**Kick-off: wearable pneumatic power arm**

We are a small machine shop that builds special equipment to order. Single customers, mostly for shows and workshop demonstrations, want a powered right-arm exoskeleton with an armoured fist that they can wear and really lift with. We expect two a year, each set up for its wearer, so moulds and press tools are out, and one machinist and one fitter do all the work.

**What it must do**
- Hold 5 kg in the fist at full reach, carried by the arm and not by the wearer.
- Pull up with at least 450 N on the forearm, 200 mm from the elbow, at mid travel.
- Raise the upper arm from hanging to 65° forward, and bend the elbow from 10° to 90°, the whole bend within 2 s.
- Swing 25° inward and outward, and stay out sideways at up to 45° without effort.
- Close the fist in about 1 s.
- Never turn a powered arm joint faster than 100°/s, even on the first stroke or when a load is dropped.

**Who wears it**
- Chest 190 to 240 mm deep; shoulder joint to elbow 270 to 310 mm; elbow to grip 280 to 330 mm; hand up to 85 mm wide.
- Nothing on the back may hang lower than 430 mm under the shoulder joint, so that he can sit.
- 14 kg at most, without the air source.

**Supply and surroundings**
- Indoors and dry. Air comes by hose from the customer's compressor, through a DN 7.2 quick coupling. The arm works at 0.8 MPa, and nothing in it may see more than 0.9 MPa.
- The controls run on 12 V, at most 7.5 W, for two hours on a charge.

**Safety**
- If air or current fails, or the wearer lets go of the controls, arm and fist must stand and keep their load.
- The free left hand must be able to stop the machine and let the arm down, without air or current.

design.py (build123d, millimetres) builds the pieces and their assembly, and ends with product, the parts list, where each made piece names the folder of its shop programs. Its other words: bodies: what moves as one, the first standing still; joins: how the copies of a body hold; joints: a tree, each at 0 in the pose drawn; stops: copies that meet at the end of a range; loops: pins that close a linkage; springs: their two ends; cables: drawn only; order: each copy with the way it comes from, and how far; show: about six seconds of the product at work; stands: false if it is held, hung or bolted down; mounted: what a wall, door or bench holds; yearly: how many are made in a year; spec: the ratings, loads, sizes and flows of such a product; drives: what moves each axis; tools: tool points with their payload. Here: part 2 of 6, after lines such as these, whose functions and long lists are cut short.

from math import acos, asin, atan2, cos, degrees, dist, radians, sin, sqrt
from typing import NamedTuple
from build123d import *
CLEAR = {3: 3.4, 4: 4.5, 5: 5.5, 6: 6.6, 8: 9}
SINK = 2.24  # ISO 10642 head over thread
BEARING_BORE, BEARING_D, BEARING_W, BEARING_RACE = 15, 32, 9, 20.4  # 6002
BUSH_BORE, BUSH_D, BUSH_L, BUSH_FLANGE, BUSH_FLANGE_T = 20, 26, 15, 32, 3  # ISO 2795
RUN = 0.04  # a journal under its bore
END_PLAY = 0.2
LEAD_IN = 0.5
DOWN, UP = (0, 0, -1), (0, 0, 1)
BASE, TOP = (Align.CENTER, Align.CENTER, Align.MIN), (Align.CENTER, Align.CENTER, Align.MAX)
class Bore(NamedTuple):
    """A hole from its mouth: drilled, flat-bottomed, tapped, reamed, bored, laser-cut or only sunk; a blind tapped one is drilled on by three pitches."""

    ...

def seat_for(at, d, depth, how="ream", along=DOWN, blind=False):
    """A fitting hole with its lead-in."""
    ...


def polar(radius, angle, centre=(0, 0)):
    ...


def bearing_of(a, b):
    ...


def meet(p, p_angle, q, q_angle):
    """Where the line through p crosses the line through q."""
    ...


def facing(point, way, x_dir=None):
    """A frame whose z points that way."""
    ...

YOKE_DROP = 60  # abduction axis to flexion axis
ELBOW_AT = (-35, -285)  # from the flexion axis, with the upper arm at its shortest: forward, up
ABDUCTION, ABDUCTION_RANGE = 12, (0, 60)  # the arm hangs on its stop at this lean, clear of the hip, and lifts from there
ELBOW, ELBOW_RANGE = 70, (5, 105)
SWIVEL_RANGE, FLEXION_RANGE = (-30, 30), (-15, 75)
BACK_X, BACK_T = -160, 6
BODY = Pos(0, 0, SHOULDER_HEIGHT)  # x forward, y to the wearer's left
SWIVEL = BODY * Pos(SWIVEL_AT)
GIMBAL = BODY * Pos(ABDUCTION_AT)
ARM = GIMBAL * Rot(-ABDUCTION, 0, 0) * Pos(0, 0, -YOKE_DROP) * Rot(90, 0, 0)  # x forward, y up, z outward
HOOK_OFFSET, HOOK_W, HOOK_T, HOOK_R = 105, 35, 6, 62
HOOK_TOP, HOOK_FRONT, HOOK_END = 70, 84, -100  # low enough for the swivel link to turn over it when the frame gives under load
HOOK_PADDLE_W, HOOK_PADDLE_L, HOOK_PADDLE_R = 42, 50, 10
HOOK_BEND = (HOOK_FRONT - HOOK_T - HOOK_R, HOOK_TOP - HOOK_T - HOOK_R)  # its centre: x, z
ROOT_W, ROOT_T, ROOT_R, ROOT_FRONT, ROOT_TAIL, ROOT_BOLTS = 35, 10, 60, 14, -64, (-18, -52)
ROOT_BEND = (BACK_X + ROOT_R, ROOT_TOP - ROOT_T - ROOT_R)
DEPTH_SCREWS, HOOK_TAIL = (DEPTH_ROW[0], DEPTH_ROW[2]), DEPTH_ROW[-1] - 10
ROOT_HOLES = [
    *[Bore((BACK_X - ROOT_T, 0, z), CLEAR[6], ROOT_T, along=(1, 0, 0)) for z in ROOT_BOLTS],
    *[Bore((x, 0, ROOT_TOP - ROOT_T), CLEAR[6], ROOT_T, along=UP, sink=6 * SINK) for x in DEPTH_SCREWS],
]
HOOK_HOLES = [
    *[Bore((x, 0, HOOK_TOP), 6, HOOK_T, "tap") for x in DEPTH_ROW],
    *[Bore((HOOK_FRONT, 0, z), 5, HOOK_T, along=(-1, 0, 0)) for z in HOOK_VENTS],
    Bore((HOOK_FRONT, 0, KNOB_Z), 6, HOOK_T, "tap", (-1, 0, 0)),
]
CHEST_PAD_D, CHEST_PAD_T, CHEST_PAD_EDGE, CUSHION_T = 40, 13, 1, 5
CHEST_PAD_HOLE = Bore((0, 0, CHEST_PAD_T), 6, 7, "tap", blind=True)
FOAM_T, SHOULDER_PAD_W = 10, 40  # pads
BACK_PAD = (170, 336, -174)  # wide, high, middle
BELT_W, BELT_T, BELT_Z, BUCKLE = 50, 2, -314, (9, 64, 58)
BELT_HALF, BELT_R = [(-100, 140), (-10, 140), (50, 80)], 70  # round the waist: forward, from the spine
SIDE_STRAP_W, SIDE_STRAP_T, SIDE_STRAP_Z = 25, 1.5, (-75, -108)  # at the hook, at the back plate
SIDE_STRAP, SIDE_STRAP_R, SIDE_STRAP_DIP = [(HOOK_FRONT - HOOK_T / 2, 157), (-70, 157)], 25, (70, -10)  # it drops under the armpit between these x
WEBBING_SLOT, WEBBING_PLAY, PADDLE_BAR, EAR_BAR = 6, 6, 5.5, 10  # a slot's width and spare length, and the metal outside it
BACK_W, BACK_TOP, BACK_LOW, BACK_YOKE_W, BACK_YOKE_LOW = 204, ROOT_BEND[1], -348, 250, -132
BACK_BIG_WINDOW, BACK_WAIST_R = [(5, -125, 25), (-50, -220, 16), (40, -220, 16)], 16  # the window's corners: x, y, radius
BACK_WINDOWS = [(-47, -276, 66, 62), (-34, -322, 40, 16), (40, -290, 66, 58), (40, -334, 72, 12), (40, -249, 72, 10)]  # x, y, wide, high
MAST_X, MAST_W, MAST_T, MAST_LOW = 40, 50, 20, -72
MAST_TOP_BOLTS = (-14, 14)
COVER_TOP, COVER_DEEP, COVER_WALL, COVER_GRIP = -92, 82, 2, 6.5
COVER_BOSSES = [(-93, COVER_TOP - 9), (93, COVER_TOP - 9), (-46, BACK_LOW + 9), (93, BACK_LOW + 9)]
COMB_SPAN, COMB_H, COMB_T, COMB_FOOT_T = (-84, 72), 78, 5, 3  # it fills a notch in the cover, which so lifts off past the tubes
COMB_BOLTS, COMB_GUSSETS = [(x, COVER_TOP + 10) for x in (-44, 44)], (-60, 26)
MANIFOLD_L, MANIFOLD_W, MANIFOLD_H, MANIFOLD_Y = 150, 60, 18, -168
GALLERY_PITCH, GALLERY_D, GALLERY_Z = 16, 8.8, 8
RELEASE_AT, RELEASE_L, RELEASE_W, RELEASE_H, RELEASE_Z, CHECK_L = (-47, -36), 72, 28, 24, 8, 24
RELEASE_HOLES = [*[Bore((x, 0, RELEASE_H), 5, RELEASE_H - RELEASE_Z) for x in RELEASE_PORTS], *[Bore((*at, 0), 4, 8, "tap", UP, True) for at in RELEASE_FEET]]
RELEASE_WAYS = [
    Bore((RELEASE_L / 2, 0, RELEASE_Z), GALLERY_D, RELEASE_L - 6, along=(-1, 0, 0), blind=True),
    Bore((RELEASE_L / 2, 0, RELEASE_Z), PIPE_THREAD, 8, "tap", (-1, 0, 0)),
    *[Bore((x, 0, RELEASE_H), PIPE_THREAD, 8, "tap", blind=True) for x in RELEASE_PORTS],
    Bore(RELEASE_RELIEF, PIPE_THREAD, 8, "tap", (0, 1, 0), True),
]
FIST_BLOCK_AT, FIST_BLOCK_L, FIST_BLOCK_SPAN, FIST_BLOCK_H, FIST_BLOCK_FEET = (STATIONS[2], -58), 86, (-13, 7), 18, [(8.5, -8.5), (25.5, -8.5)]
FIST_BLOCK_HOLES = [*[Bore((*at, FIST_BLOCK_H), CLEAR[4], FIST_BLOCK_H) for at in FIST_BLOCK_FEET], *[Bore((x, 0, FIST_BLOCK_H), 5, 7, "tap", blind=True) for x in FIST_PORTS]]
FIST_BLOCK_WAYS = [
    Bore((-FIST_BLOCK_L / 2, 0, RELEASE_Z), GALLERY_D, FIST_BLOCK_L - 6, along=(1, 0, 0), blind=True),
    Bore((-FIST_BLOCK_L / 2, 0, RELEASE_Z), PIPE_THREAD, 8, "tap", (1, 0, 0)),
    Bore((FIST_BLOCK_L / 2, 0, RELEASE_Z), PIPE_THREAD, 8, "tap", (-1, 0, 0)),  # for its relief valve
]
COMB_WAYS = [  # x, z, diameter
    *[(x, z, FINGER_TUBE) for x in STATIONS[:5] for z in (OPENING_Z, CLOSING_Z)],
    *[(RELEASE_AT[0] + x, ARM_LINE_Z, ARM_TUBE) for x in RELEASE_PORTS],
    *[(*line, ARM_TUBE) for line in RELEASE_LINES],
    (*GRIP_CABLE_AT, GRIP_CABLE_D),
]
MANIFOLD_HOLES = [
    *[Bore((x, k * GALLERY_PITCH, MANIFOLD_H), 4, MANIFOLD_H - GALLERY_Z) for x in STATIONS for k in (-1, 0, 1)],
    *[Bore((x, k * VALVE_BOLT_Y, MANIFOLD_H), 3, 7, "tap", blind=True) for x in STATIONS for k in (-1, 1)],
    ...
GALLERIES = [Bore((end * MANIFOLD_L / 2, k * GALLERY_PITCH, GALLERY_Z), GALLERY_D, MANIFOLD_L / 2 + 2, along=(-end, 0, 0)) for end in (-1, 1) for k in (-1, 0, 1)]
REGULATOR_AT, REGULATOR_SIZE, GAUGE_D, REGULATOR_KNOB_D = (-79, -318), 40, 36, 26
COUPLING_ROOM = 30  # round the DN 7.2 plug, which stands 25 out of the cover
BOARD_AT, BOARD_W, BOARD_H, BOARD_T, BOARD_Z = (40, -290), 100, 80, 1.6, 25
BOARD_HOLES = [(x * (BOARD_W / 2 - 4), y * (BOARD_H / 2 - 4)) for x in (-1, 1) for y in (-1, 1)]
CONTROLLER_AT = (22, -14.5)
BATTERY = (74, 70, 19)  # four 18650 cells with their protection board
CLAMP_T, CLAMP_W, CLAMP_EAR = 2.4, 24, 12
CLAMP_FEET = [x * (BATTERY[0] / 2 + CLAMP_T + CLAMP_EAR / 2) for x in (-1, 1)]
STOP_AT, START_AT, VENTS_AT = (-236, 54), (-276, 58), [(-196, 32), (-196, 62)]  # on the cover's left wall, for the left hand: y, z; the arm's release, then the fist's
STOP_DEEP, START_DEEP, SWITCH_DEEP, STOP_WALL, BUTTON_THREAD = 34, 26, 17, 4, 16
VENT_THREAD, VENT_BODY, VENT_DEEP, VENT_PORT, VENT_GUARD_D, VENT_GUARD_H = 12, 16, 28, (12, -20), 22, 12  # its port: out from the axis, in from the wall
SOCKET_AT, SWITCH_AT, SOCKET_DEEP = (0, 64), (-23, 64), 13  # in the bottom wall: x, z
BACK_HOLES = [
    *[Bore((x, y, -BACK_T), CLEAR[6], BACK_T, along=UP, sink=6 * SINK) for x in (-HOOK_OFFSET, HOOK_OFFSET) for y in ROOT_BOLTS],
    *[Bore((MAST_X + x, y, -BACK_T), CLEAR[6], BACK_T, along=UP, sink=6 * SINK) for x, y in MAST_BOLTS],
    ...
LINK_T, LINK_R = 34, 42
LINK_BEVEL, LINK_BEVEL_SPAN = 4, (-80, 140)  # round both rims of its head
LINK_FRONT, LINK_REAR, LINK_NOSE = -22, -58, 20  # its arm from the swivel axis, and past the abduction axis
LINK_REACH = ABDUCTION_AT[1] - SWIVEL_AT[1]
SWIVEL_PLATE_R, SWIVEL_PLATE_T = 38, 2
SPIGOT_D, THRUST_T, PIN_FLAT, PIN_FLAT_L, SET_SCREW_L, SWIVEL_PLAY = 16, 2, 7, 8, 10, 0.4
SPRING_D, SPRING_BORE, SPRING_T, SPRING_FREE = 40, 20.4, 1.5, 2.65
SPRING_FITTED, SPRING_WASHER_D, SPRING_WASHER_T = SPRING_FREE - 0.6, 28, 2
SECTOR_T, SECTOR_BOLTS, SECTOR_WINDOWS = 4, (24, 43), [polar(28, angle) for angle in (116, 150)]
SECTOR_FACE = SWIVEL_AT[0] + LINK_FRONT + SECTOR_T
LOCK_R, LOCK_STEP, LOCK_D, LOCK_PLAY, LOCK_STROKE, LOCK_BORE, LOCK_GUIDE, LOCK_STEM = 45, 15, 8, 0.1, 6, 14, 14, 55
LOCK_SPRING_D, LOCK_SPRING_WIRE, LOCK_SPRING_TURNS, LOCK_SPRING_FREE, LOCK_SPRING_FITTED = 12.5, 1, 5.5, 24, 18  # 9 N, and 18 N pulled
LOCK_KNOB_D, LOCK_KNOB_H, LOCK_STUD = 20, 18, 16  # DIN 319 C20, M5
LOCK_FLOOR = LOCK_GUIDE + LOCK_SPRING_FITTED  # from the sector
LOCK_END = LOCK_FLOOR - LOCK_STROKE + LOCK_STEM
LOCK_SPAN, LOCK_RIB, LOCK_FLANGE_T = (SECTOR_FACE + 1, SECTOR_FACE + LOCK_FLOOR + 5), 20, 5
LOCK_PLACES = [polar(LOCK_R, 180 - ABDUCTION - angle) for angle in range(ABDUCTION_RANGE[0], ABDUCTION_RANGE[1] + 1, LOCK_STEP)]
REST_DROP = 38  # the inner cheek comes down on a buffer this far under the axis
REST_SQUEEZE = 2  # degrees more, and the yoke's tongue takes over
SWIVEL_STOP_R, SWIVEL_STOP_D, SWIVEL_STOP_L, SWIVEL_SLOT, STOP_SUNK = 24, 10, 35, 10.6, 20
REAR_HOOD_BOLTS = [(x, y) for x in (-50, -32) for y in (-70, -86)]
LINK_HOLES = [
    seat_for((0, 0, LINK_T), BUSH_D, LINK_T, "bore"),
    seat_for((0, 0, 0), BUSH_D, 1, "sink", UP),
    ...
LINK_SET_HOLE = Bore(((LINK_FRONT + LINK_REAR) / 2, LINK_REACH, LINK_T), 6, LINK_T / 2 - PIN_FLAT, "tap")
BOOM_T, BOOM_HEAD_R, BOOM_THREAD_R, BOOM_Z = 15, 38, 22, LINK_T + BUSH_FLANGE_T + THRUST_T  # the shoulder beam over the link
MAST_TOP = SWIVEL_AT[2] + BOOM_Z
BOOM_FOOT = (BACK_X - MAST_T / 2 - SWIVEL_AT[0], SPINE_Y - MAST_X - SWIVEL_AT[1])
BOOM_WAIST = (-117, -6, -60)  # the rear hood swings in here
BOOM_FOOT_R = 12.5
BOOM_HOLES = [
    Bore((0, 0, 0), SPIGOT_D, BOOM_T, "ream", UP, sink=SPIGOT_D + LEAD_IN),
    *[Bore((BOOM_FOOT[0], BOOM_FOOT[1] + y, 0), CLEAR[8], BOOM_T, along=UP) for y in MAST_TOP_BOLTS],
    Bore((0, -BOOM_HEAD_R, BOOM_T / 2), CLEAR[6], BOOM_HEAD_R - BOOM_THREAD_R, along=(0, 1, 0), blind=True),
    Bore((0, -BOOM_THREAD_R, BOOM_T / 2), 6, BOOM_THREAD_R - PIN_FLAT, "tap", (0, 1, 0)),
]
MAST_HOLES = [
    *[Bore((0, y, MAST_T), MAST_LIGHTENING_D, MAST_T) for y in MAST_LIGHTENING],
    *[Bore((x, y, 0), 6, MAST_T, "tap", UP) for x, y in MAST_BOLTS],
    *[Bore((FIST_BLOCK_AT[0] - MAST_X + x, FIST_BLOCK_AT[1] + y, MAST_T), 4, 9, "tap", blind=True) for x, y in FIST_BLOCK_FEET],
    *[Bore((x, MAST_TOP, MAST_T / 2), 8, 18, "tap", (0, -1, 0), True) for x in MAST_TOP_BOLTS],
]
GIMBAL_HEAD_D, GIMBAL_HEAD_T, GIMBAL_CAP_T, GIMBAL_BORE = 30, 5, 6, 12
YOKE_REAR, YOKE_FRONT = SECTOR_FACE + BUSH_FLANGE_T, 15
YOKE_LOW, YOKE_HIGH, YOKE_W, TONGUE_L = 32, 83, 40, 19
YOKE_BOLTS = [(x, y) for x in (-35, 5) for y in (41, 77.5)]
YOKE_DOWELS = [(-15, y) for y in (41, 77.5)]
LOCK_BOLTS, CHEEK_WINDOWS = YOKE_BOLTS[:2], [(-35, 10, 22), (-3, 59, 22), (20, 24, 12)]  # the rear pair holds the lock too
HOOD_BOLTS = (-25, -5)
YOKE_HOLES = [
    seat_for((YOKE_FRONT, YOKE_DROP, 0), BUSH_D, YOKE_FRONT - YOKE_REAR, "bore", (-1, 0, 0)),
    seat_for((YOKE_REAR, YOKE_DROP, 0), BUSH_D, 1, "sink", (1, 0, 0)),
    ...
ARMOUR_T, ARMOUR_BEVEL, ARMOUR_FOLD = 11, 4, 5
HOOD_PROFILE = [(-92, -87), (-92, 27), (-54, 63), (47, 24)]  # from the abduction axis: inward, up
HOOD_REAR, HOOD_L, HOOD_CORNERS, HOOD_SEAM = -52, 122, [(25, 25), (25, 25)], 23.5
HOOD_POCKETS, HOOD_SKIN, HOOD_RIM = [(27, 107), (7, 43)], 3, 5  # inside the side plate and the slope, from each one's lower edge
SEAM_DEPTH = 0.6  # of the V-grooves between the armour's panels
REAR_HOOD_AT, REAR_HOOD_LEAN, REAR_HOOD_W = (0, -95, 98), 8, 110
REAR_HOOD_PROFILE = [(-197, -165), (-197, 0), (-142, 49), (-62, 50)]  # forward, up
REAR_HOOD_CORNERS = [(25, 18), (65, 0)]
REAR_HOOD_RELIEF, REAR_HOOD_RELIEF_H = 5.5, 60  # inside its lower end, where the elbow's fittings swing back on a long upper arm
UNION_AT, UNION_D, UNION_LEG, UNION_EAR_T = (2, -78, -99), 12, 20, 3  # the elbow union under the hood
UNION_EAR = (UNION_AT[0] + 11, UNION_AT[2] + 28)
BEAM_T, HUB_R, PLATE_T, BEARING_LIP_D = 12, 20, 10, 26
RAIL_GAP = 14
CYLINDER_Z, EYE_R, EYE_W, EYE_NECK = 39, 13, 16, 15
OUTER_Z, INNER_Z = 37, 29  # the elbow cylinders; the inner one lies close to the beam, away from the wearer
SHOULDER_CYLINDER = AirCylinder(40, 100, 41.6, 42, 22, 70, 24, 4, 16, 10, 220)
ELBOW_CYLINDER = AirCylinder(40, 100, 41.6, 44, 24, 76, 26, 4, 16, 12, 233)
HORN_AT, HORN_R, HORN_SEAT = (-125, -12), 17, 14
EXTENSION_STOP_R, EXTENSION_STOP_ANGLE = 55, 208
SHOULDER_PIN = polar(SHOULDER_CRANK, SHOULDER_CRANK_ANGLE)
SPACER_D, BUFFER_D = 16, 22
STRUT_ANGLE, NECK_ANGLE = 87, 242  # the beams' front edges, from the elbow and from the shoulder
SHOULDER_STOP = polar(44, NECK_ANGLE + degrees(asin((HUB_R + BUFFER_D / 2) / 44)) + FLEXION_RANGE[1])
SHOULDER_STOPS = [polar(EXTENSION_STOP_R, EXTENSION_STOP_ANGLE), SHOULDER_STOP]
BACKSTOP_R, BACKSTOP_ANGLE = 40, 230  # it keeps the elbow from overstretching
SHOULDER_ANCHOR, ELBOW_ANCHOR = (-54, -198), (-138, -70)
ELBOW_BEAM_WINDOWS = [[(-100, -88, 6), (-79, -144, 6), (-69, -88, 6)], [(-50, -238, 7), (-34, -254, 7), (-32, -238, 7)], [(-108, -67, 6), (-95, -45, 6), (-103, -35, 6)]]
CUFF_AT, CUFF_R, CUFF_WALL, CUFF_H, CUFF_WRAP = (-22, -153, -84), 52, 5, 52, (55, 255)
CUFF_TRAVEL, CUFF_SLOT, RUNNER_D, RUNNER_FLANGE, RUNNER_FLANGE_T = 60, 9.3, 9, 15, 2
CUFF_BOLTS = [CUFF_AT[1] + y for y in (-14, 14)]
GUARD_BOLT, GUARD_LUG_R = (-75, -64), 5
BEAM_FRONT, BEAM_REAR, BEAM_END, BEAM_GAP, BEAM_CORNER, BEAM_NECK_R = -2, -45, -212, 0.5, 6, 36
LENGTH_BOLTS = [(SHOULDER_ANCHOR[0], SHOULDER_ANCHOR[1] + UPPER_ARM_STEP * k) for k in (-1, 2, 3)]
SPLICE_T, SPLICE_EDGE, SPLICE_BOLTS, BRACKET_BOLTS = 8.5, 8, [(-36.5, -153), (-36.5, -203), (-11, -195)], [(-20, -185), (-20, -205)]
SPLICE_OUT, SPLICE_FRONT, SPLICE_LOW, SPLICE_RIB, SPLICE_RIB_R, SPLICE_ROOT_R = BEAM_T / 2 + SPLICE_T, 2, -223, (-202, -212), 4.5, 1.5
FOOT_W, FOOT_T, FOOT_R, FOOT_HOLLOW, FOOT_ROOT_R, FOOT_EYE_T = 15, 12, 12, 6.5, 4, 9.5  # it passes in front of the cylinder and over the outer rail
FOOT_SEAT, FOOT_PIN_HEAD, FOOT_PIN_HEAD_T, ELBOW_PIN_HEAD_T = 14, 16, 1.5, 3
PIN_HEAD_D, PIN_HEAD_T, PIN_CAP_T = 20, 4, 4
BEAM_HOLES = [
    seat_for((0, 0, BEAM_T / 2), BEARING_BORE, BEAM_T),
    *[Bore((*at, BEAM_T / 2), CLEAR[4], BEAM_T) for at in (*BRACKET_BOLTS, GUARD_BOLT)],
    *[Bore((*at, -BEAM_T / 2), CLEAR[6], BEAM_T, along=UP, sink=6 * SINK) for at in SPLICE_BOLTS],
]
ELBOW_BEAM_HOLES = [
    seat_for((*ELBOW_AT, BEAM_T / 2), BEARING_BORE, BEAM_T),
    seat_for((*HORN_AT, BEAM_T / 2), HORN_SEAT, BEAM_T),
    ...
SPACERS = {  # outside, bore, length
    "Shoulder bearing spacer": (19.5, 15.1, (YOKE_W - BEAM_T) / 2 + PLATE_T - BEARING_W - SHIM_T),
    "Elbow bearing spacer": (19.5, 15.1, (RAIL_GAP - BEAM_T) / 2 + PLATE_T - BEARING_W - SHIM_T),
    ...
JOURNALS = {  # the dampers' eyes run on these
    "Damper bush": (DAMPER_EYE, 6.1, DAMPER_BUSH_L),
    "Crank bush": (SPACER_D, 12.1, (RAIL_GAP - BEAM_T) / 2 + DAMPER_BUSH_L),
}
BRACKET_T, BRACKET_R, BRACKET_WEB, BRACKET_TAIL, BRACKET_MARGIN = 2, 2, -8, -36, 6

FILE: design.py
# ---------------------------------------------------------------- features that several pieces share


def peg(at, way, d, length):
    return Solid.make_cylinder(d / 2, length, Plane(origin=at, z_dir=way))


def cut_holes(holes):
    cutters = []
    for hole in holes:
        top = max(hole.d, hole.sink) / 2
        section = [(0, -0.5), (top, -0.5), *[(top, 0), (hole.d / 2, top - hole.d / 2)] * bool(hole.sink), (hole.d / 2, hole.depth)]
        if hole.drilled > hole.depth:
            section += [(hole.core / 2, hole.depth), (hole.core / 2, hole.drilled)]
        cutters.append(facing(hole.at, hole.along) * Solid.revolve(polygon([*section, (0, hole.drilled)], Plane.XZ), 360, Axis.Z))
    if cutters:
        add(cutters, mode=Mode.SUBTRACT)


def outward(a, b):
    """The way that a belt's run faces between two circles (x, y, r)."""
    return bearing_of(a, b) - degrees(acos((a[2] - b[2]) / dist(a[:2], b[:2])))


def belt(*circles):
    """The face inside a belt laid anticlockwise round circles (x, y, r); a negative r is a hollow."""
    runs = [[Vector(polar(end[2], outward(a, b), end)) for end in (a, b)] for a, b in zip(circles, circles[1:] + circles[:1])]
    edges = []
    for (start, end), (onward, _) in zip(runs, runs[1:] + runs[:1]):
        edges.append(Edge.make_line(start, end))
        if (onward - end).length > 1e-6:
            edges.append(Edge.make_tangent_arc(end, end - start, onward))
    return Face(Wire(edges))


def polygon(points, plane=Plane.XY):
    face = Face(Wire.make_polygon([plane.from_local_coords(p) for p in points]))
    return face if face.normal_at().dot(plane.z_dir) > 0 else -face


def turned(profile, holes=()):
    """A piece turned about z from its half section (radius, z)."""
    with BuildPart() as piece:
        revolve(polygon(profile, Plane.XZ), Axis.Z)
        cut_holes(holes)
    return piece.part


def stepped(start, *steps, edge=LEAD_IN):
    """The half section of a pin from z = start: steps (diameter, length), with lead-ins at both ends."""
    points, z = [(0, start)], start
    for d, length in steps:
        points += [(d / 2, z), (d / 2, z + length)]
        z += length
    first, last = points[1][0], points[-1][0]
    return [(0, start), (first - edge, start), (first, start + edge), *points[2:-1], (last, z - edge), (last - edge, z), (0, z)]


def plate(outline, low, thickness, holes=()):
    with BuildPart() as piece:
        extrude(Pos(0, 0, low) * outline, thickness, UP)
        cut_holes(holes)
    return piece.part


def hexagon(across, low, height, mode=Mode.ADD):
    extrude(polygon([polar(across / sqrt(3), 60 * k) for k in range(6)], Plane.XY.offset(low)), height, UP, mode=mode)


def slab(x0, x1, y0, y1, z0, z1):
    return Solid.make_box(x1 - x0, y1 - y0, z1 - z0, Plane((x0, y0, z0)))


# ---------------------------------------------------------------- harness and back frame


def back_plate_outline():
    ears, waist = 2 * (BELT_Z - BACK_LOW), [(side * BACK_W / 2, BACK_YOKE_LOW) for side in (-1, 1)]
    with BuildSketch() as outline:
        with Locations((0, BACK_TOP)):
            Rectangle(BACK_W, BACK_TOP - BACK_LOW, align=(Align.CENTER, Align.MAX))
            Rectangle(BACK_YOKE_W, BACK_TOP - BACK_YOKE_LOW, align=(Align.CENTER, Align.MAX))
        with Locations((0, BELT_Z)):
            Rectangle(BACK_YOKE_W, ears)
        fillet([corner for corner in outline.vertices() if corner not in corners_at(outline, *waist)], 6)
        fillet(corners_at(outline, *waist), BACK_WAIST_R)
        add(belt(*BACK_BIG_WINDOW), mode=Mode.SUBTRACT)
        for x, y, wide, high in BACK_WINDOWS:
            with Locations((x, y)):
                RectangleRounded(wide, high, 4, mode=Mode.SUBTRACT)
        for y, webbing_w in ((BELT_Z, BELT_W), (SIDE_STRAP_Z[1], SIDE_STRAP_W)):
            with Locations((0, y)), GridLocations(BACK_YOKE_W - 2 * EAR_BAR - WEBBING_SLOT, 0, 2, 1):
                SlotOverall(webbing_w + WEBBING_PLAY, WEBBING_SLOT, rotation=90, mode=Mode.SUBTRACT)
    return outline.face()


def make_back_plate():
    return plate(back_plate_outline(), -BACK_T, BACK_T, BACK_HOLES)


def bent_strip(centre, radius, thickness, way, end, low):
    """The side of a strip that runs level from x = end, turns about the centre toward that way of x, and runs down to z = low."""
    x, z = centre
    with BuildSketch(Plane.XZ) as side:
        with Locations(centre):
            Circle(radius + thickness)
            Circle(radius, mode=Mode.SUBTRACT)
            Rectangle(2 * radius, 2 * radius, align=(Align.MIN if way > 0 else Align.MAX, Align.MIN), mode=Mode.INTERSECT)
        add(polygon([(end, z + radius), (x, z + radius), (x, z + radius + thickness), (end, z + radius + thickness)]))
        add(polygon([(x + way * across, down) for across, down in ((radius, z), (radius, low), (radius + thickness, low), (radius + thickness, z))]))
    return side.sketch


def make_hook_root():
    side = bent_strip(ROOT_BEND, ROOT_R, ROOT_T, -1, ROOT_FRONT, ROOT_TAIL)
    with BuildPart() as root:
        extrude(side, ROOT_W / 2, both=True)
        cut_holes(ROOT_HOLES)
    return root.part


PADDLE_Z, PADDLE_SLOT_Y = HOOK_END + HOOK_PADDLE_L / 2, HOOK_PADDLE_W / 2 - PADDLE_BAR - WEBBING_SLOT / 2


def make_shoulder_hook():
    side, paddle = bent_strip(HOOK_BEND, HOOK_R, HOOK_T, 1, HOOK_TAIL, PADDLE_Z), Plane.YZ.offset(HOOK_FRONT - HOOK_T)
    with BuildPart() as hook:
        extrude(side, HOOK_W / 2, both=True)
        with BuildSketch(paddle), Locations((0, PADDLE_Z)):  # the paddle that carries the knob
            RectangleRounded(HOOK_PADDLE_W, HOOK_PADDLE_L, HOOK_PADDLE_R)
        extrude(amount=HOOK_T)
        with BuildSketch(paddle), Locations((PADDLE_SLOT_Y, SIDE_STRAP_Z[0])):  # for the strap
            SlotOverall(SIDE_STRAP_W + WEBBING_PLAY, WEBBING_SLOT, rotation=90)
        extrude(amount=HOOK_T, mode=Mode.SUBTRACT)
        cut_holes(HOOK_HOLES)
    return hook.part


def webbing(points, radius, thickness, bars):
    """The plan of a band along the points; each end is sewn into a loop round a bar (middle, size)."""
    with BuildSketch() as plan:
        with BuildLine():
            FilletPolyline(*points, radius=radius)
            offset(amount=thickness / 2)
        make_face()
        for middle, size in bars:
            with Locations(middle):
                RectangleRounded(*[across + 2 * (END_PLAY + thickness) for across in size], thickness)
                Rectangle(*[across + 2 * END_PLAY for across in size], mode=Mode.SUBTRACT)
    return plan.face()


EAR_Y = (BACK_YOKE_W - EAR_BAR) / 2
EAR_BARS = [((BACK_X + BACK_T / 2, side * EAR_Y), (BACK_T, EAR_BAR)) for side in (1, -1)]


def make_hip_belt():
    """From the spine's line."""
    half = [(BACK_X + BACK_T, EAR_Y), *BELT_HALF]
    plan = webbing([(x, side * y) for side in (1, -1) for x, y in half[::side]], BELT_R, BELT_T, EAR_BARS)
    with BuildPart() as hip_belt:
        extrude(Pos(0, 0, BELT_Z) * plan, BELT_W / 2, both=True)
        with BuildSketch(Plane.YZ.offset(BELT_HALF[-1][0])), Locations((0, BELT_Z)):
            RectangleRounded(*BUCKLE[1:], 8)
        extrude(amount=BUCKLE[0])
    return hip_belt.part


def make_side_strap():
    """From the spine's line."""
    front, edge = SIDE_STRAP[0][0], HOOK_OFFSET + HOOK_PADDLE_W / 2
    plan = webbing([(front, edge), *SIDE_STRAP, (BACK_X + BACK_T, EAR_Y)], SIDE_STRAP_R, SIDE_STRAP_T, [((front, edge - PADDLE_BAR / 2), (HOOK_T, PADDLE_BAR)), EAR_BARS[0]])
    middle = [(2 * front, SIDE_STRAP_Z[0]), *zip(SIDE_STRAP_DIP, SIDE_STRAP_Z), (2 * BACK_X, SIDE_STRAP_Z[1])]
    side = polygon([(x, z + way * SIDE_STRAP_W / 2) for way in (1, -1) for x, z in middle[::way]], Plane.XZ)
    with BuildPart() as strap:
        extrude(plan, 2 * edge, DOWN)
        extrude(side, 2 * edge, (0, 1, 0), mode=Mode.INTERSECT)
    return strap.part


def pad_outline(length, width, corner):
    with BuildSketch() as outline:
        RectangleRounded(length, width, corner)
    return outline.face()


def make_back_pad():
    return plate(pad_outline(*BACK_PAD[:2], 25), 0, FOAM_T)


SHOULDER_PAD_X = (ROOT_BEND[0] + ROOT_FRONT) / 2


def make_shoulder_pad():
    return plate(pad_outline(ROOT_FRONT - ROOT_BEND[0], SHOULDER_PAD_W, 5), 0, FOAM_T, [Bore((x - SHOULDER_PAD_X, 0, FOAM_T), 14, FOAM_T) for x in DEPTH_SCREWS])


def make_chest_cushion():
    return plate(Face(Wire.make_circle(CHEST_PAD_D / 2 - CHEST_PAD_EDGE)), -CUSHION_T, CUSHION_T)


CHEST_PAD_PROFILE = stepped(0, (CHEST_PAD_D, CHEST_PAD_T / 2), (CHEST_PAD_D / 2, CHEST_PAD_T / 2), edge=CHEST_PAD_EDGE)


def make_chest_pad():
    return turned(CHEST_PAD_PROFILE, [CHEST_PAD_HOLE])


def mast_outline():
    return polygon([(-MAST_W / 2, MAST_LOW), (MAST_W / 2, MAST_LOW), (MAST_W / 2, MAST_TOP), (-MAST_W / 2, MAST_TOP)])


def make_mast():
    with BuildPart() as mast:
        extrude(mast_outline(), MAST_T)
        cut_holes(MAST_HOLES)
    return mast.part


def shoulder_beam_outline():
    reach = SWIVEL_RANGE[1] - degrees((SWIVEL_SLOT - SWIVEL_STOP_D) / 2 / SWIVEL_STOP_R)
    with BuildSketch() as outline:
        add(belt((0, 0, BOOM_HEAD_R), *[(BOOM_FOOT[0], BOOM_FOOT[1] + y, BOOM_FOOT_R) for y in MAST_TOP_BOLTS[::-1]], BOOM_WAIST))
        SlotArc(Edge.make_circle(SWIVEL_STOP_R, start_angle=-reach, end_angle=reach), SWIVEL_SLOT, mode=Mode.SUBTRACT)  # the swivel's stop
    return outline.face()


def make_shoulder_beam():
    return plate(shoulder_beam_outline(), 0, BOOM_T, BOOM_HOLES)


# ---------------------------------------------------------------- back unit


def manifold_outline():
    return Face.make_rect(MANIFOLD_L, MANIFOLD_W)


def make_manifold():
    with BuildPart() as manifold:
        extrude(manifold_outline(), MANIFOLD_H)
        for gallery_hole in GALLERIES:
            cut_holes([gallery_hole])
        cut_holes(MANIFOLD_HOLES)
    return manifold.part


def release_block_outline():
    return Face.make_rect(RELEASE_L, RELEASE_W)


def make_release_block():
    return plate(release_block_outline(), 0, RELEASE_H, [*RELEASE_HOLES, *RELEASE_WAYS])


def fist_block_outline():
    low, high = FIST_BLOCK_SPAN
    return polygon([(-FIST_BLOCK_L / 2, low), (FIST_BLOCK_L / 2, low), (FIST_BLOCK_L / 2, high), (-FIST_BLOCK_L / 2, high)])


def make_fist_release_block():
    return plate(fist_block_outline(), 0, FIST_BLOCK_H, [*FIST_BLOCK_HOLES, *FIST_BLOCK_WAYS])


def make_back_cover():
    half, wall, knob = BACK_W / 2, COVER_WALL, REGULATOR_KNOB_D / 2 + 1
    with BuildPart() as cover:
        for inset, mode in ((0, Mode.ADD), (wall, Mode.SUBTRACT)):
            room = slab(inset - half, half - inset, BACK_LOW + inset, COVER_TOP - inset, 0, COVER_DEEP - inset)
            room = room.fillet(6 - inset, room.edges().filter_by(Axis.Z))
            add(room.chamfer(3, None, room.edges().group_by(Axis.Z)[-1]), mode=mode)
        with Locations(*COVER_BOSSES):  # wells: the screws go in from behind, while the arm is worn
            Cylinder(6, COVER_DEEP - 1, align=BASE)
            Cylinder(CLEAR[4] / 2, COVER_DEEP, align=BASE, mode=Mode.SUBTRACT)
            with Locations((0, 0, COVER_GRIP)):
                Cylinder(4.2, COVER_DEEP, align=BASE, mode=Mode.SUBTRACT)
        add(slab(COMB_SPAN[0] - 0.5, COMB_SPAN[1] + 0.5, COVER_TOP - COMB_T, COVER_TOP + 1, 0, COMB_H + 0.5), mode=Mode.SUBTRACT)
        with Locations((*REGULATOR_AT, COVER_DEEP)):  # the gauge's window
            Cylinder(GAUGE_D / 2 + 1, 4 * wall, mode=Mode.SUBTRACT)
        x, y = REGULATOR_AT  # notches for the hose's coupling, the regulator's knob and its bowl
        add(slab(-half - 1, 2 * wall - half, y - COUPLING_ROOM / 2, y + COUPLING_ROOM / 2, 0, (REGULATOR_SIZE + COUPLING_ROOM) / 2), mode=Mode.SUBTRACT)
        add(slab(-half - 1, 2 * wall - half, y + 27, y + 55, 0, REGULATOR_SIZE / 2 + knob), mode=Mode.SUBTRACT)
        add(slab(x - knob, x + knob, BACK_LOW - 1, BACK_LOW + 2 * wall, 0, REGULATOR_SIZE / 2 + knob), mode=Mode.SUBTRACT)
        add(slab(wall - half, STOP_WALL - half, STOP_AT[0] - 24, STOP_AT[0] + 24, 0, COVER_DEEP - 4))  # thicker where the stop button is struck
        for places, d in (((STOP_AT, START_AT), BUTTON_THREAD), (VENTS_AT, VENT_THREAD)):
            add([peg((-half - 1, *at), (1, 0, 0), d + 0.4, STOP_WALL + 2) for at in places], mode=Mode.SUBTRACT)
        add(peg((SOCKET_AT[0], BACK_LOW - 1, SOCKET_AT[1]), (0, 1, 0), 8.3, 2 * wall), mode=Mode.SUBTRACT)
        add(slab(SWITCH_AT[0] - 6.5, SWITCH_AT[0] + 6.5, BACK_LOW - 1, BACK_LOW + 2 * wall, SWITCH_AT[1] - 9.6, SWITCH_AT[1] + 9.6), mode=Mode.SUBTRACT)
        x = BOARD_AT[0] + CONTROLLER_AT[0]  # a window for the controller's USB plug
        add(slab(x - 8, x + 8, BACK_LOW - 1, BACK_LOW + 2 * wall, BOARD_Z + 1, BOARD_Z + 17), mode=Mode.SUBTRACT)
        with Locations((0, MANIFOLD_Y, COVER_DEEP)), GridLocations(14, 0, 11, 1):
            Box(4, 60, 4 * wall, mode=Mode.SUBTRACT)
        with Locations((half, MANIFOLD_Y, GALLERY_Z + 2)), GridLocations(0, 8, 1, 7):  # the silencers blow out here
            Box(4 * wall, 4, 18, mode=Mode.SUBTRACT)
    return cover.part


def make_tube_comb():
    face, toe = COVER_TOP + 2, COMB_BOLTS[0][1] + 6
    with BuildPart() as comb:
        add(slab(*COMB_SPAN, face - COMB_T, face, 0, COMB_H))
        add(slab(*COMB_SPAN, face, toe, 0, COMB_FOOT_T))
        for x in COMB_GUSSETS:
            extrude(polygon([(face, 0), (toe, 0), (toe, COMB_FOOT_T), (face, COMB_H / 2)], Plane.YZ.offset(x)), 4, both=True)
        cut_holes([*[Bore((*at, COMB_FOOT_T), CLEAR[4], COMB_FOOT_T) for at in COMB_BOLTS], *[Bore((x, face, z), d + 0.4, COMB_T, along=(0, -1, 0), sink=d + 1.8) for x, z, d in COMB_WAYS]])
    return comb.part


def make_battery_clamp():
    wide, long, high = BATTERY
    with BuildPart() as clamp:
        Box(wide + 2 * CLAMP_T + 2 * CLAMP_EAR, CLAMP_W, CLAMP_T, align=BASE)
        Box(wide + 2 * CLAMP_T, CLAMP_W, high + CLAMP_T, align=BASE)
        Box(CLAMP_W, long + 2 * CLAMP_T, high + CLAMP_T, align=BASE)
        Box(wide + 0.4, long + 0.4, high, align=BASE, mode=Mode.SUBTRACT)
        with Locations(*[(x, 0) for x in CLAMP_FEET]):
            Cylinder(CLEAR[4] / 2, 2 * CLAMP_T, mode=Mode.SUBTRACT)
    return clamp.part


def make_control_board():
    return plate(pad_outline(BOARD_W, BOARD_H, 2), 0, BOARD_T, [Bore((*at, BOARD_T), 3.2, BOARD_T) for at in BOARD_HOLES])


# ---------------------------------------------------------------- shoulder


def swivel_link_outline():
    corner, hollow, nose = 5, 10, LINK_REACH - LINK_NOSE
    throat = (LINK_FRONT + hollow, -sqrt((LINK_R + hollow + 0.5) ** 2 - (LINK_FRONT + hollow) ** 2))
    return belt((0, 0, LINK_R), (LINK_REAR + 30, -20, 30), (LINK_REAR + corner, nose + corner, corner), (LINK_FRONT - 1, nose + 1, 1), (*throat, -hollow))


def make_swivel_link():
    first, last = LINK_BEVEL_SPAN
    tip, deep = LINK_R + LEAD_IN, LINK_BEVEL + LEAD_IN
    with BuildPart() as link:
        extrude(swivel_link_outline(), LINK_T, UP)
        for face, way in ((0, 1), (LINK_T, -1)):  # stopped bevels, which run out in cones
            groove = [(tip - deep - 1, face - way), (tip, face + way * deep), (tip + deep + 1, face - way)]
            revolve(polygon(groove, Plane.XZ.rotated((0, 0, first))), Axis.Z, last - first, mode=Mode.SUBTRACT)
            for angle in LINK_BEVEL_SPAN:
                add(Solid.make_cone(deep + 1, 0, deep + 1, Plane(origin=(*polar(tip, angle), face - way), z_dir=(0, 0, way))), mode=Mode.SUBTRACT)
        cut_holes([*LINK_HOLES, LINK_SET_HOLE])
    return link.part


def make_swivel_plate():
    """The bright lid on the link's head."""
    return plate(ring_outline(SWIVEL_PLATE_R, BUSH_FLANGE / 2 + 0.3), 0, SWIVEL_PLATE_T, [Bore((SWIVEL_STOP_R, 0, SWIVEL_PLATE_T), SWIVEL_SLOT, SWIVEL_PLATE_T, "cut")])


def gimbal_pin(head, gripped, washer, seat):
    """Section, holes and the middle of the flat of a swivel or abduction pin, from its shoulder at z = 0. It is hollow from its head to the last bush."""
    journal, length = gripped + 2 * BUSH_FLANGE_T, washer + seat - LEAD_IN
    end = -journal - GIMBAL_HEAD_T
    section = stepped(end, (head, GIMBAL_HEAD_T), (BUSH_BORE - RUN, journal), (SPIGOT_D - RUN / 2, length))
    return section, [Bore((0, 0, length), 8, 16, "tap", blind=True), Bore((0, 0, end), GIMBAL_BORE, -end - BUSH_L, along=UP, blind=True)], washer + seat / 2

SWIVEL_PIN = gimbal_pin(GIMBAL_HEAD_D, LINK_T + SWIVEL_PLAY, THRUST_T, BOOM_T)
ABDUCTION_PIN = gimbal_pin(SPRING_D, YOKE_FRONT - YOKE_REAR + SPRING_WASHER_T + SPRING_FITTED, SECTOR_T, LINK_FRONT - LINK_REAR)
THRUST_WASHER = stepped(0, (BUSH_FLANGE, THRUST_T), edge=0.1), [Bore((0, 0, THRUST_T), SPIGOT_D + 0.2, THRUST_T)]


def end_cap(d, thickness, screw):
    return stepped(0, (d, thickness)), [Bore((0, 0, thickness), CLEAR[screw], thickness, sink=screw * SINK)]


GIMBAL_CAP, PIN_CAP = end_cap(GIMBAL_HEAD_D, GIMBAL_CAP_T, 8), end_cap(PIN_HEAD_D, PIN_CAP_T, 6)


def flatted(section, holes, middle):
    blank = turned(section, holes)
    with BuildPart() as pin:
        add(blank)
        add(slab(PIN_FLAT, SPIGOT_D, -SPIGOT_D, SPIGOT_D, middle - PIN_FLAT_L / 2, middle + PIN_FLAT_L / 2), mode=Mode.SUBTRACT)
    return pin.part


def make_swivel_pin():
    return flatted(*SWIVEL_PIN)


def make_abduction_pin():
    return flatted(*ABDUCTION_PIN)


def make_thrust_washer():
    return turned(*THRUST_WASHER)


def make_gimbal_cap():
    return turned(*GIMBAL_CAP)


def yoke_outline(rear=YOKE_REAR):
    return polygon([(rear, YOKE_LOW), (YOKE_FRONT, YOKE_LOW), (YOKE_FRONT, YOKE_HIGH), (rear, YOKE_HIGH)])


def tongue_outline():
    """The abduction's stop on the block's rear face: one flat meets the link's underside at the top of the range, the other backs the buffer up."""
    rest, lifted = ABDUCTION + ABDUCTION_RANGE[0] - REST_SQUEEZE, ABDUCTION + ABDUCTION_RANGE[1]
    ridge = polar(LINK_T / 2 / cos(radians(lifted - rest) / 2), 180 + (rest + lifted) / 2, (YOKE_DROP, 0))
    corner = (YOKE_LOW - 1, -YOKE_W / 2 - 1)
    return polygon([ridge, meet(ridge, rest + 90, corner, 0), corner, meet(ridge, lifted + 90, corner, 90)], Plane.YZ.offset(YOKE_REAR))


def make_yoke_block():
    with BuildPart() as block:
        extrude(yoke_outline(), YOKE_W / 2, both=True)
        extrude(tongue_outline(), TONGUE_L, (-1, 0, 0))
        extrude(yoke_outline(YOKE_REAR - TONGUE_L), YOKE_W / 2, both=True, mode=Mode.INTERSECT)
        cut_holes(YOKE_HOLES)
    return block.part


def fork_holes(side, bolts, others=()):
    """Holes of a cheek or rail, from its outer face. The outer one (side 1) clears the bolts (x, y, thread, clearance); the inner one is tapped."""
    face, way = side * PLATE_T, (0, 0, -side)
    return [
        Bore((0, 0, face), BEARING_LIP_D, PLATE_T, "cut", way),
        seat_for((0, 0, face), BEARING_D - 0.02, BEARING_W, "bore", way, True),
        *[Bore((x, y, face), clear, PLATE_T, along=way) if side > 0 else Bore((x, y, face), thread, PLATE_T, "tap", way) for x, y, thread, clear in bolts],
        *[Bore((x, y, face), d, PLATE_T, how, way) for x, y, d, how in others],
    ]


def cheek_holes(side):
    bolts = [*[(*at, 5, CLEAR[5]) for at in YOKE_BOLTS], *[(*at, 6, CLEAR[6]) for at in SHOULDER_STOPS]]
    return fork_holes(side, bolts, [*[(*at, 5, "ream") for at in YOKE_DOWELS], *[(*window, "cut") for window in CHEEK_WINDOWS], *[(*SHOULDER_PIN, 10.1, "drill")] * (side > 0)])


def cheek_outline(side):
    """The outer cheek (side 1) runs on into the shoulder's crank."""
    tail = (*SHOULDER_PIN, 12) if side > 0 else (0, 0, 25)
    return belt((*SHOULDER_STOPS[0], 9), tail, (*SHOULDER_STOP, 9), (YOKE_FRONT - 6, YOKE_HIGH - 6, 6), (YOKE_REAR + 6, YOKE_HIGH - 6, 6), (YOKE_REAR - 20, 2, -20))


def make_outer_cheek():
    return plate(cheek_outline(1), 0, PLATE_T, cheek_holes(1))


def make_inner_cheek():
    return plate(cheek_outline(-1), -PLATE_T, PLATE_T, cheek_holes(-1))


REST_AT = polar(REST_DROP, 270 - ABDUCTION, polar(YOKE_W / 2 + PLATE_T + BUFFER_D / 2, -ABDUCTION))
SECTOR_HOLES = [
    Bore((0, 0, SECTOR_T), SPIGOT_D + 0.1, SECTOR_T),
    *[seat_for((*at, SECTOR_T), LOCK_D, SECTOR_T) for at in LOCK_PLACES],
    *[Bore((x, 0, SECTOR_T), CLEAR[5], SECTOR_T, sink=5 * SINK) for x in SECTOR_BOLTS],
    Bore((*REST_AT, SECTOR_T), 6, SECTOR_T, "tap"),
    *[Bore((*at, SECTOR_T), 12, SECTOR_T, "cut") for at in SECTOR_WINDOWS],
]


def sector_outline():
    """From the abduction's axis: x inward, y up. The yoke's tongue swings under the hub."""
    hub = LINK_T / 2 - LEAD_IN
    return belt((*REST_AT, 8), (SECTOR_BOLTS[-1], 0, 8), (8, hub + 10, -10), *[(*at, 9) for at in LOCK_PLACES[::-1]], (0, 0, hub), (hub + 2, -hub - 5, -5))


def make_lock_sector():
    return plate(sector_outline(), 0, SECTOR_T, SECTOR_HOLES)


LOCK_SEAT = YOKE_W / 2 + PLATE_T
LOCK_HOUSING_HOLES = [
    *[Bore((*at, LOCK_SEAT), CLEAR[5], LOCK_FLANGE_T, along=UP) for at in LOCK_BOLTS],
    Bore((LOCK_SPAN[0], YOKE_DROP, LOCK_R), LOCK_D + LOCK_PLAY, LOCK_SPAN[1] - LOCK_SPAN[0], "ream", (1, 0, 0)),
    seat_for((LOCK_SPAN[0], YOKE_DROP, LOCK_R), LOCK_BORE, SECTOR_FACE + LOCK_FLOOR - LOCK_SPAN[0], "flat", (1, 0, 0), True),
]


def lock_housing_faces():
    """Its flange on the outer cheek."""
    spans = [(LOCK_BOLTS[0][1] - 6, YOKE_HIGH, 0), (YOKE_DROP - LOCK_RIB / 2, YOKE_DROP + LOCK_RIB / 2, LOCK_SEAT + LOCK_FLANGE_T)]
    return [polygon([(LOCK_SPAN[0], low), (LOCK_SPAN[1], low), (LOCK_SPAN[1], high), (LOCK_SPAN[0], high)], Plane.XY.offset(z)) for low, high, z in spans]


def make_lock_housing():
    flange, rib = lock_housing_faces()
    with BuildPart() as housing:
        extrude(Pos(0, 0, LOCK_SEAT) * flange, LOCK_FLANGE_T, UP)
        extrude(rib, LOCK_R + LOCK_RIB / 2 - LOCK_SEAT - LOCK_FLANGE_T, UP)
        cut_holes(LOCK_HOUSING_HOLES)
    return housing.part


# From the sector's face: nose, guide, the collar that ends its stroke, stem
LOCK_BOLT = (stepped(1 - LOCK_STROKE, (LOCK_D - LOCK_PLAY, LOCK_STROKE - 1), (LOCK_BORE - LOCK_PLAY, LOCK_GUIDE), (11, LOCK_SPRING_FITTED - LOCK_STROKE), (LOCK_D, LOCK_STEM)),
             [Bore((0, 0, LOCK_END), 5, LOCK_STUD / 2 + 2, "tap", blind=True)])


def make_lock_bolt():
    return turned(*LOCK_BOLT)


def armour(profile, width, corners):
    """A bevelled plate folded clockwise along the profile, from z = 0 to width. corners: what is cut off each end, at z = 0 and at z = width."""
    angles = [bearing_of(a, b) for a, b in zip(profile, profile[1:])]
    under = [polar(ARMOUR_T, angle - 90, point) for angle, point in zip(angles, profile)]
    inside = [under[0], *[meet(p, a, q, b) for p, a, q, b in zip(under, angles, under[1:], angles[1:])], polar(ARMOUR_T, angles[-1] - 90, profile[-1])]
    with BuildPart() as plates:
        with BuildSketch() as section:
            add(polygon([*profile, *inside[::-1]]))
            fillet([corner for corner in section.vertices() if any(dist(tuple(corner)[:2], fold) < 0.01 for fold in profile[1:-1])], ARMOUR_FOLD)
        extrude(amount=width)
        for end, inward, cuts in ((profile[0], angles[0], corners[0]), (profile[-1], angles[-1] + 180, corners[1])):
            for z, turn, cut in zip((0, width), (1, -1), cuts):
                if cut:
                    corner = Face(Wire.make_polygon([(*polar(-1, inward, end), z - turn), (*polar(cut + 1, inward, end), z - turn), (*polar(-1, inward, end), z + turn * (cut + 1))]))
                    extrude(corner, ARMOUR_T + 1, both=True, mode=Mode.SUBTRACT)
        skin = [face for face in plates.faces() if face.geom_type == GeomType.CYLINDER or face.area > 20 * width and any(face.normal_at().dot(Vector(polar(1, angle + 90))) > 0.999 for angle in angles)]
        rim = [edge for face in skin for edge in face.edges()]
        chamfer([edge for edge in rim if rim.count(edge) == 1], ARMOUR_BEVEL)
    return plates.part


HOOD_SEATS = [GIMBAL.inverse() * ARM * facing((x, YOKE_HIGH, 0), (0, 1, 0), (1, 0, 0)) for x in HOOD_BOLTS]
HOOD_GRIP = 12  # under the screws' heads


def make_hood():
    plates = Plane.YZ.offset(HOOD_REAR) * armour(HOOD_PROFILE, HOOD_L, HOOD_CORNERS)
    with BuildPart() as hood:
        add(plates)
        side = HOOD_PROFILE[0][0] + SEAM_DEPTH
        extrude(polygon([(side - 2, HOOD_SEAM - 2), (side, HOOD_SEAM), (side - 2, HOOD_SEAM + 2)], Plane.YZ.offset(HOOD_REAR)), HOOD_L, (1, 0, 0), mode=Mode.SUBTRACT)
        deep, rear, front = ARMOUR_T - HOOD_SKIN, HOOD_REAR + HOOD_RIM, HOOD_REAR + HOOD_L - HOOD_RIM
        for low, high, (start, end) in zip(HOOD_PROFILE, HOOD_PROFILE[1:], HOOD_POCKETS):  # their ends are sloped to print
            across = Plane(origin=(0, *low), x_dir=(1, 0, 0), z_dir=(0, *polar(1, bearing_of(low, high)))).offset(start)
            extrude(polygon([(rear, ARMOUR_T), (rear + deep, HOOD_SKIN), (front - deep, HOOD_SKIN), (front, ARMOUR_T)], across), end - start, mode=Mode.SUBTRACT)
        add(HOOD_SEATS[0] * slab(-10, HOOD_BOLTS[1] - HOOD_BOLTS[0] + 10, -10, 10, 0, HOOD_GRIP - 1))  # its foot on the yoke
        with Locations(*HOOD_SEATS):
            Cylinder(CLEAR[4] / 2, HOOD_GRIP, align=BASE, mode=Mode.SUBTRACT)
            with Locations((0, 0, HOOD_GRIP)):
                Cylinder(4, HOOD_GRIP, align=BASE, mode=Mode.SUBTRACT)
        floor = UNION_AT[1] - UNION_D / 2  # a recess for the union and a pilot for its screw
        add(slab(UNION_AT[0] - 8, UNION_AT[0] + UNION_LEG, floor, floor + UNION_D, UNION_AT[2], UNION_EAR[1] + 7), mode=Mode.SUBTRACT)
        add(peg((UNION_EAR[0], floor, UNION_EAR[1]), (0, -1, 0), 2.3, 7), mode=Mode.SUBTRACT)
    return hood.part


REAR_HOOD_GRIP = 16
REAR_HOOD = BODY * Pos(REAR_HOOD_AT) * Rot(-REAR_HOOD_LEAN, 0, 0) * Pos(0, REAR_HOOD_W, 0) * Rot(90, 0, 90)  # x up, y rearward, z outward


def make_rear_hood():
    plates = armour([(up, -forward) for forward, up in REAR_HOOD_PROFILE], REAR_HOOD_W, REAR_HOOD_CORNERS)
    (rear, near), *_, (front, far) = REAR_HOOD_BOLTS
    link, seat = REAR_HOOD.inverse() * SWIVEL, LINK_T + REAR_HOOD_GRIP
    foot = [(far - 8, LINK_T), (near + 8, LINK_T), (near + 8 + REAR_HOOD_GRIP, seat), (near + 8, seat + 7), (far - 8, seat + 7)]
    inside, low = -REAR_HOOD_PROFILE[0][0] - ARMOUR_T, REAR_HOOD_PROFILE[0][1]
    floor, high = inside + REAR_HOOD_RELIEF, low + REAR_HOOD_RELIEF_H
    with BuildPart() as hood:
        add(plates)
        extrude(polygon([(low, inside), (high + 2 * REAR_HOOD_RELIEF, inside), (high, floor), (low, floor)]), REAR_HOOD_W, mode=Mode.SUBTRACT)
        extrude(link * polygon(foot, Plane.YZ.offset(rear - 8)), front - rear + 15)  # its foot on the link, sloped to print
        with Locations(*[link * Pos(*at, LINK_T) for at in REAR_HOOD_BOLTS]):
            Cylinder(CLEAR[5] / 2, REAR_HOOD_GRIP, align=BASE, mode=Mode.SUBTRACT)
            with Locations((0, 0, REAR_HOOD_GRIP)):
                Cylinder(4.75, REAR_HOOD_GRIP, align=BASE, mode=Mode.SUBTRACT)
    return hood.part


# ---------------------------------------------------------------- upper arm


def flank(pivot, angle, turn, *radii):
    """Points of the face that a buffer meets at that angle."""
    return [polar(BUFFER_D / 2, angle + turn, polar(r, angle, pivot)) for r in radii]


def corners_at(sketch, *points):
    return [v for v in sketch.vertices() if any(dist((v.X, v.Y), point) < 0.01 for point in points)]


GUARD_LUG = (GUARD_BOLT[0] - GUARD_LUG_R, GUARD_BOLT[1] - GUARD_LUG_R)  # its rear lower corner


def beam_outline():
    neck = polar(HUB_R, NECK_ANGLE + 90)
    throat = meet(neck, NECK_ANGLE, (BEAM_FRONT, BEAM_END), 90)
    notch = flank((0, 0), EXTENSION_STOP_ANGLE - FLEXION_RANGE[0], 90, EXTENSION_STOP_R - 14, EXTENSION_STOP_R + 14)
    lug = [(GUARD_LUG[0], GUARD_BOLT[1] + GUARD_LUG_R), GUARD_LUG]
    leg = [(BEAM_REAR, GUARD_LUG[1]), (BEAM_REAR, BEAM_END), (BEAM_FRONT, BEAM_END)]
    with BuildSketch() as outline:
        add(polygon([throat, neck, polar(HUB_R, 150), *notch, *lug, *leg]))
        Circle(HUB_R)
        fillet(corners_at(outline, throat, notch[0]), BEAM_NECK_R)
        fillet(corners_at(outline, notch[1], *lug), 4)
        fillet(corners_at(outline, *leg), BEAM_CORNER)
        with Locations((CUFF_AT[0], CUFF_AT[1] + CUFF_TRAVEL / 2)):
            SlotOverall(CUFF_BOLTS[1] - CUFF_BOLTS[0] + CUFF_TRAVEL + RUNNER_D, CUFF_SLOT, rotation=90, mode=Mode.SUBTRACT)
    return outline.face()


def make_beam():
    return plate(beam_outline(), -BEAM_T / 2, BEAM_T, BEAM_HOLES)


def elbow_beam_outline():
    strut, brow = polar(HUB_R, STRUT_ANGLE - 90, ELBOW_AT), polar(HORN_R, 40, HORN_AT)
    lug = flank(ELBOW_AT, BACKSTOP_ANGLE + ELBOW_RANGE[0] - 90, -90, BACKSTOP_R + 5, BACKSTOP_R - 14)
    steps = [(x - BEAM_GAP, y - BEAM_GAP) for x, y in ((BEAM_REAR, BEAM_END), (BEAM_REAR, GUARD_LUG[1]), GUARD_LUG)]  # they follow the beam's edge
    front, top = meet(strut, STRUT_ANGLE, steps[0], 0), meet(brow, 130, steps[-1], 90)
    with BuildSketch() as outline:
        add(polygon([strut, front, *steps, top, brow, polar(HORN_R, 195, HORN_AT), *lug, polar(HUB_R, 190, ELBOW_AT)]))
        with Locations(ELBOW_AT):
            Circle(HUB_R)
        with Locations(HORN_AT):
            Circle(HORN_R)
        fillet(corners_at(outline, front, steps[-1], top, *lug), 4)
        fillet(corners_at(outline, *steps[:-1]), BEAM_CORNER)
        add([belt(*window) for window in ELBOW_BEAM_WINDOWS], mode=Mode.SUBTRACT)
    return outline.face()


def make_elbow_beam():
    return plate(elbow_beam_outline(), -BEAM_T / 2, BEAM_T, ELBOW_BEAM_HOLES)


def joint_pin(low, *steps, tapped=(1,)):
    """Section and M6 holes of a joint's pin from z = low; tapped: 1 its inner end, -1 its outer end."""
    ends = {1: low, -1: low + sum(length for _, length in steps)}
    return stepped(low, *steps), [Bore((0, 0, ends[way]), 6, 13, "tap", (0, 0, way), True) for way in tapped]


CHEEK_OUT, RAIL_OUT, EYE_OUT = YOKE_W / 2 + PLATE_T, RAIL_GAP / 2 + PLATE_T, CYLINDER_Z + EYE_W / 2 + END_PLAY
EYE_RUN = EYE_W + 2 * END_PLAY
FLEXION_PIN = joint_pin(LEAD_IN - CHEEK_OUT, (BEARING_BORE, 2 * CHEEK_OUT - LEAD_IN), (PIN_HEAD_D, PIN_HEAD_T))
ELBOW_AXLE = joint_pin(LEAD_IN - RAIL_OUT, (BEARING_BORE, 2 * RAIL_OUT - LEAD_IN), (PIN_HEAD_D, ELBOW_PIN_HEAD_T))
FOOT_OUT = EYE_OUT - EYE_RUN
FOOT_PIN = joint_pin(FOOT_OUT - FOOT_EYE_T, (FOOT_PIN_HEAD, FOOT_PIN_HEAD_T), (FOOT_SEAT + RUN, FOOT_EYE_T - FOOT_PIN_HEAD_T), (SHOULDER_CYLINDER.thread - RUN, EYE_RUN), tapped=(-1,))
HORN_JOURNAL, HORN_OUT = ELBOW_CYLINDER.thread - RUN, [z + EYE_RUN / 2 for z in (OUTER_Z, INNER_Z)]
HORN_PIN = joint_pin(-HORN_OUT[1], (HORN_JOURNAL, HORN_OUT[1] - BEAM_T / 2), (HORN_SEAT + RUN, BEAM_T), (HORN_JOURNAL, HORN_OUT[0] - BEAM_T / 2), tapped=(1, -1))


def make_flexion_pin():
    return turned(*FLEXION_PIN)


def make_elbow_pin():
    return turned(*ELBOW_AXLE)


def make_horn_pin():
    return turned(*HORN_PIN)


def make_foot_pin():
    return turned(*FOOT_PIN)


def make_pin_cap():
    return turned(*PIN_CAP)


SPLICE_HOLES = [
    *[Bore((*at, BEAM_T / 2), 6, SPLICE_T, "tap", UP) for at in (*SPLICE_BOLTS, *LENGTH_BOLTS, SHOULDER_ANCHOR)],
    *[Bore((*at, BEAM_T / 2), CLEAR[4], SPLICE_T, along=UP) for at in BRACKET_BOLTS],
    Bore((*ELBOW_AT, FOOT_OUT - FOOT_EYE_T), FOOT_SEAT, FOOT_EYE_T, "ream", UP),
    Bore((*ELBOW_AT, FOOT_OUT - FOOT_EYE_T), FOOT_PIN_HEAD + 1, FOOT_PIN_HEAD_T, "flat", UP, True),
    seat_for((*ELBOW_AT, FOOT_OUT - FOOT_EYE_T + FOOT_PIN_HEAD_T), FOOT_SEAT, 1, "sink", UP),
]
FOOT_BACK = SPLICE_FRONT - FOOT_W - FOOT_HOLLOW  # the centres of the hollows on the cylinder's side
FOOT = [(FOOT_BACK, SPLICE_LOW - FOOT_HOLLOW, -FOOT_HOLLOW), (FOOT_BACK, ELBOW_AT[1] + EYE_NECK + 2, -FOOT_HOLLOW), (*ELBOW_AT, FOOT_R), (SPLICE_FRONT - FOOT_R, ELBOW_AT[1] + 6, FOOT_R)]


def splice_outline():
    """It is hollowed round the cuff's lower runner."""
    runner = RUNNER_FLANGE / 2 + 1
    return belt(*FOOT, (SPLICE_FRONT - SPLICE_EDGE, SPLICE_BOLTS[-1][1], SPLICE_EDGE), (BRACKET_WEB - SPLICE_EDGE, BRACKET_BOLTS[0][1], SPLICE_EDGE), (CUFF_AT[0], CUFF_BOLTS[0], -runner),
                (*SPLICE_BOLTS[0], CUFF_AT[0] - runner - SPLICE_BOLTS[0][0]), (*LENGTH_BOLTS[-1], SPLICE_EDGE), (*LENGTH_BOLTS[0], SPLICE_EDGE))


def foot_outline():
    """The foot, and the rib that roots it in front of the housing's bracket. The cutter's corner leaves SPLICE_ROOT_R round the rib."""
    top, waist = SPLICE_RIB
    return Pos(0, 0, SPLICE_OUT) * belt(*FOOT[1:], (SPLICE_FRONT - SPLICE_RIB_R, top, SPLICE_RIB_R), (SPLICE_FRONT - 2 * SPLICE_RIB_R - FOOT_HOLLOW, waist, -FOOT_HOLLOW),
                                        (SPLICE_FRONT - FOOT_W + SPLICE_RIB_R, SPLICE_LOW, SPLICE_RIB_R))


def make_beam_splice():
    under = slab(ELBOW_AT[0] - 2 * FOOT_R, SPLICE_FRONT, ELBOW_AT[1] - 2 * FOOT_R, SPLICE_LOW, 0, FOOT_OUT - FOOT_T)
    with BuildPart() as splice:
        extrude(Pos(0, 0, BEAM_T / 2) * splice_outline(), SPLICE_T, UP)
        extrude(foot_outline(), FOOT_OUT - SPLICE_OUT, UP)
        add(under.fillet(FOOT_ROOT_R, under.edges().group_by(Axis.Z)[-1].sort_by(Axis.Y)[-1:]), mode=Mode.SUBTRACT)  # the outer rail swings here
        add(slab(ELBOW_AT[0] - 2 * FOOT_R, ELBOW_AT[0] + FOOT_R, ELBOW_AT[1] - 2 * FOOT_R, ELBOW_AT[1] + 2 * FOOT_R, 0, FOOT_OUT - FOOT_EYE_T), mode=Mode.SUBTRACT)  # over the elbow pin's head
        cut_holes(SPLICE_HOLES)
    return splice.part


def spacer(name):
    outside, bore, length = {**SPACERS, **JOURNALS}[name]
    return stepped(0, (outside, length), edge=0.3 if length > 3 else 0.1), [Bore((0, 0, length), bore, length)]


def make_spacer(name):
    return turned(*spacer(name))


def ring_outline(outside, inside):
    with BuildSketch() as outline:
        Circle(outside)
        Circle(inside, mode=Mode.SUBTRACT)
    return outline.face()


def make_buffer(gap):
    """Stretched on its spacer, and 1 mm shorter than that, so that it can hardly walk."""
    return plate(ring_outline(BUFFER_D / 2, 0.97 * SPACER_D / 2), (1 - gap) / 2, gap - 1)


def folded(line, thickness, radius):
    """The side of a sheet that lies under a line of points (x, z) from front to rear, and is bent down and up in turn."""
    angles = [bearing_of(a, b) for a, b in zip(line, line[1:])]
    starts = [polar(thickness, angle + 90, point) for angle, point in zip(angles, line)]
    under = [starts[0], *[meet(p, a, q, b) for p, a, q, b in zip(starts, angles, starts[1:], angles[1:])], polar(thickness, angles[-1] + 90, line[-1])]
    with BuildSketch(Plane.XZ) as side:
        add(polygon([*line, *under[::-1]]))
        for k, corners in enumerate(zip(under[1:-1], line[1:-1])):
            for corner, r in zip(corners[::(-1) ** k], (radius, radius + thickness)):
                fillet(side.vertices().sort_by_distance(corner)[0], r)
    return side.sketch
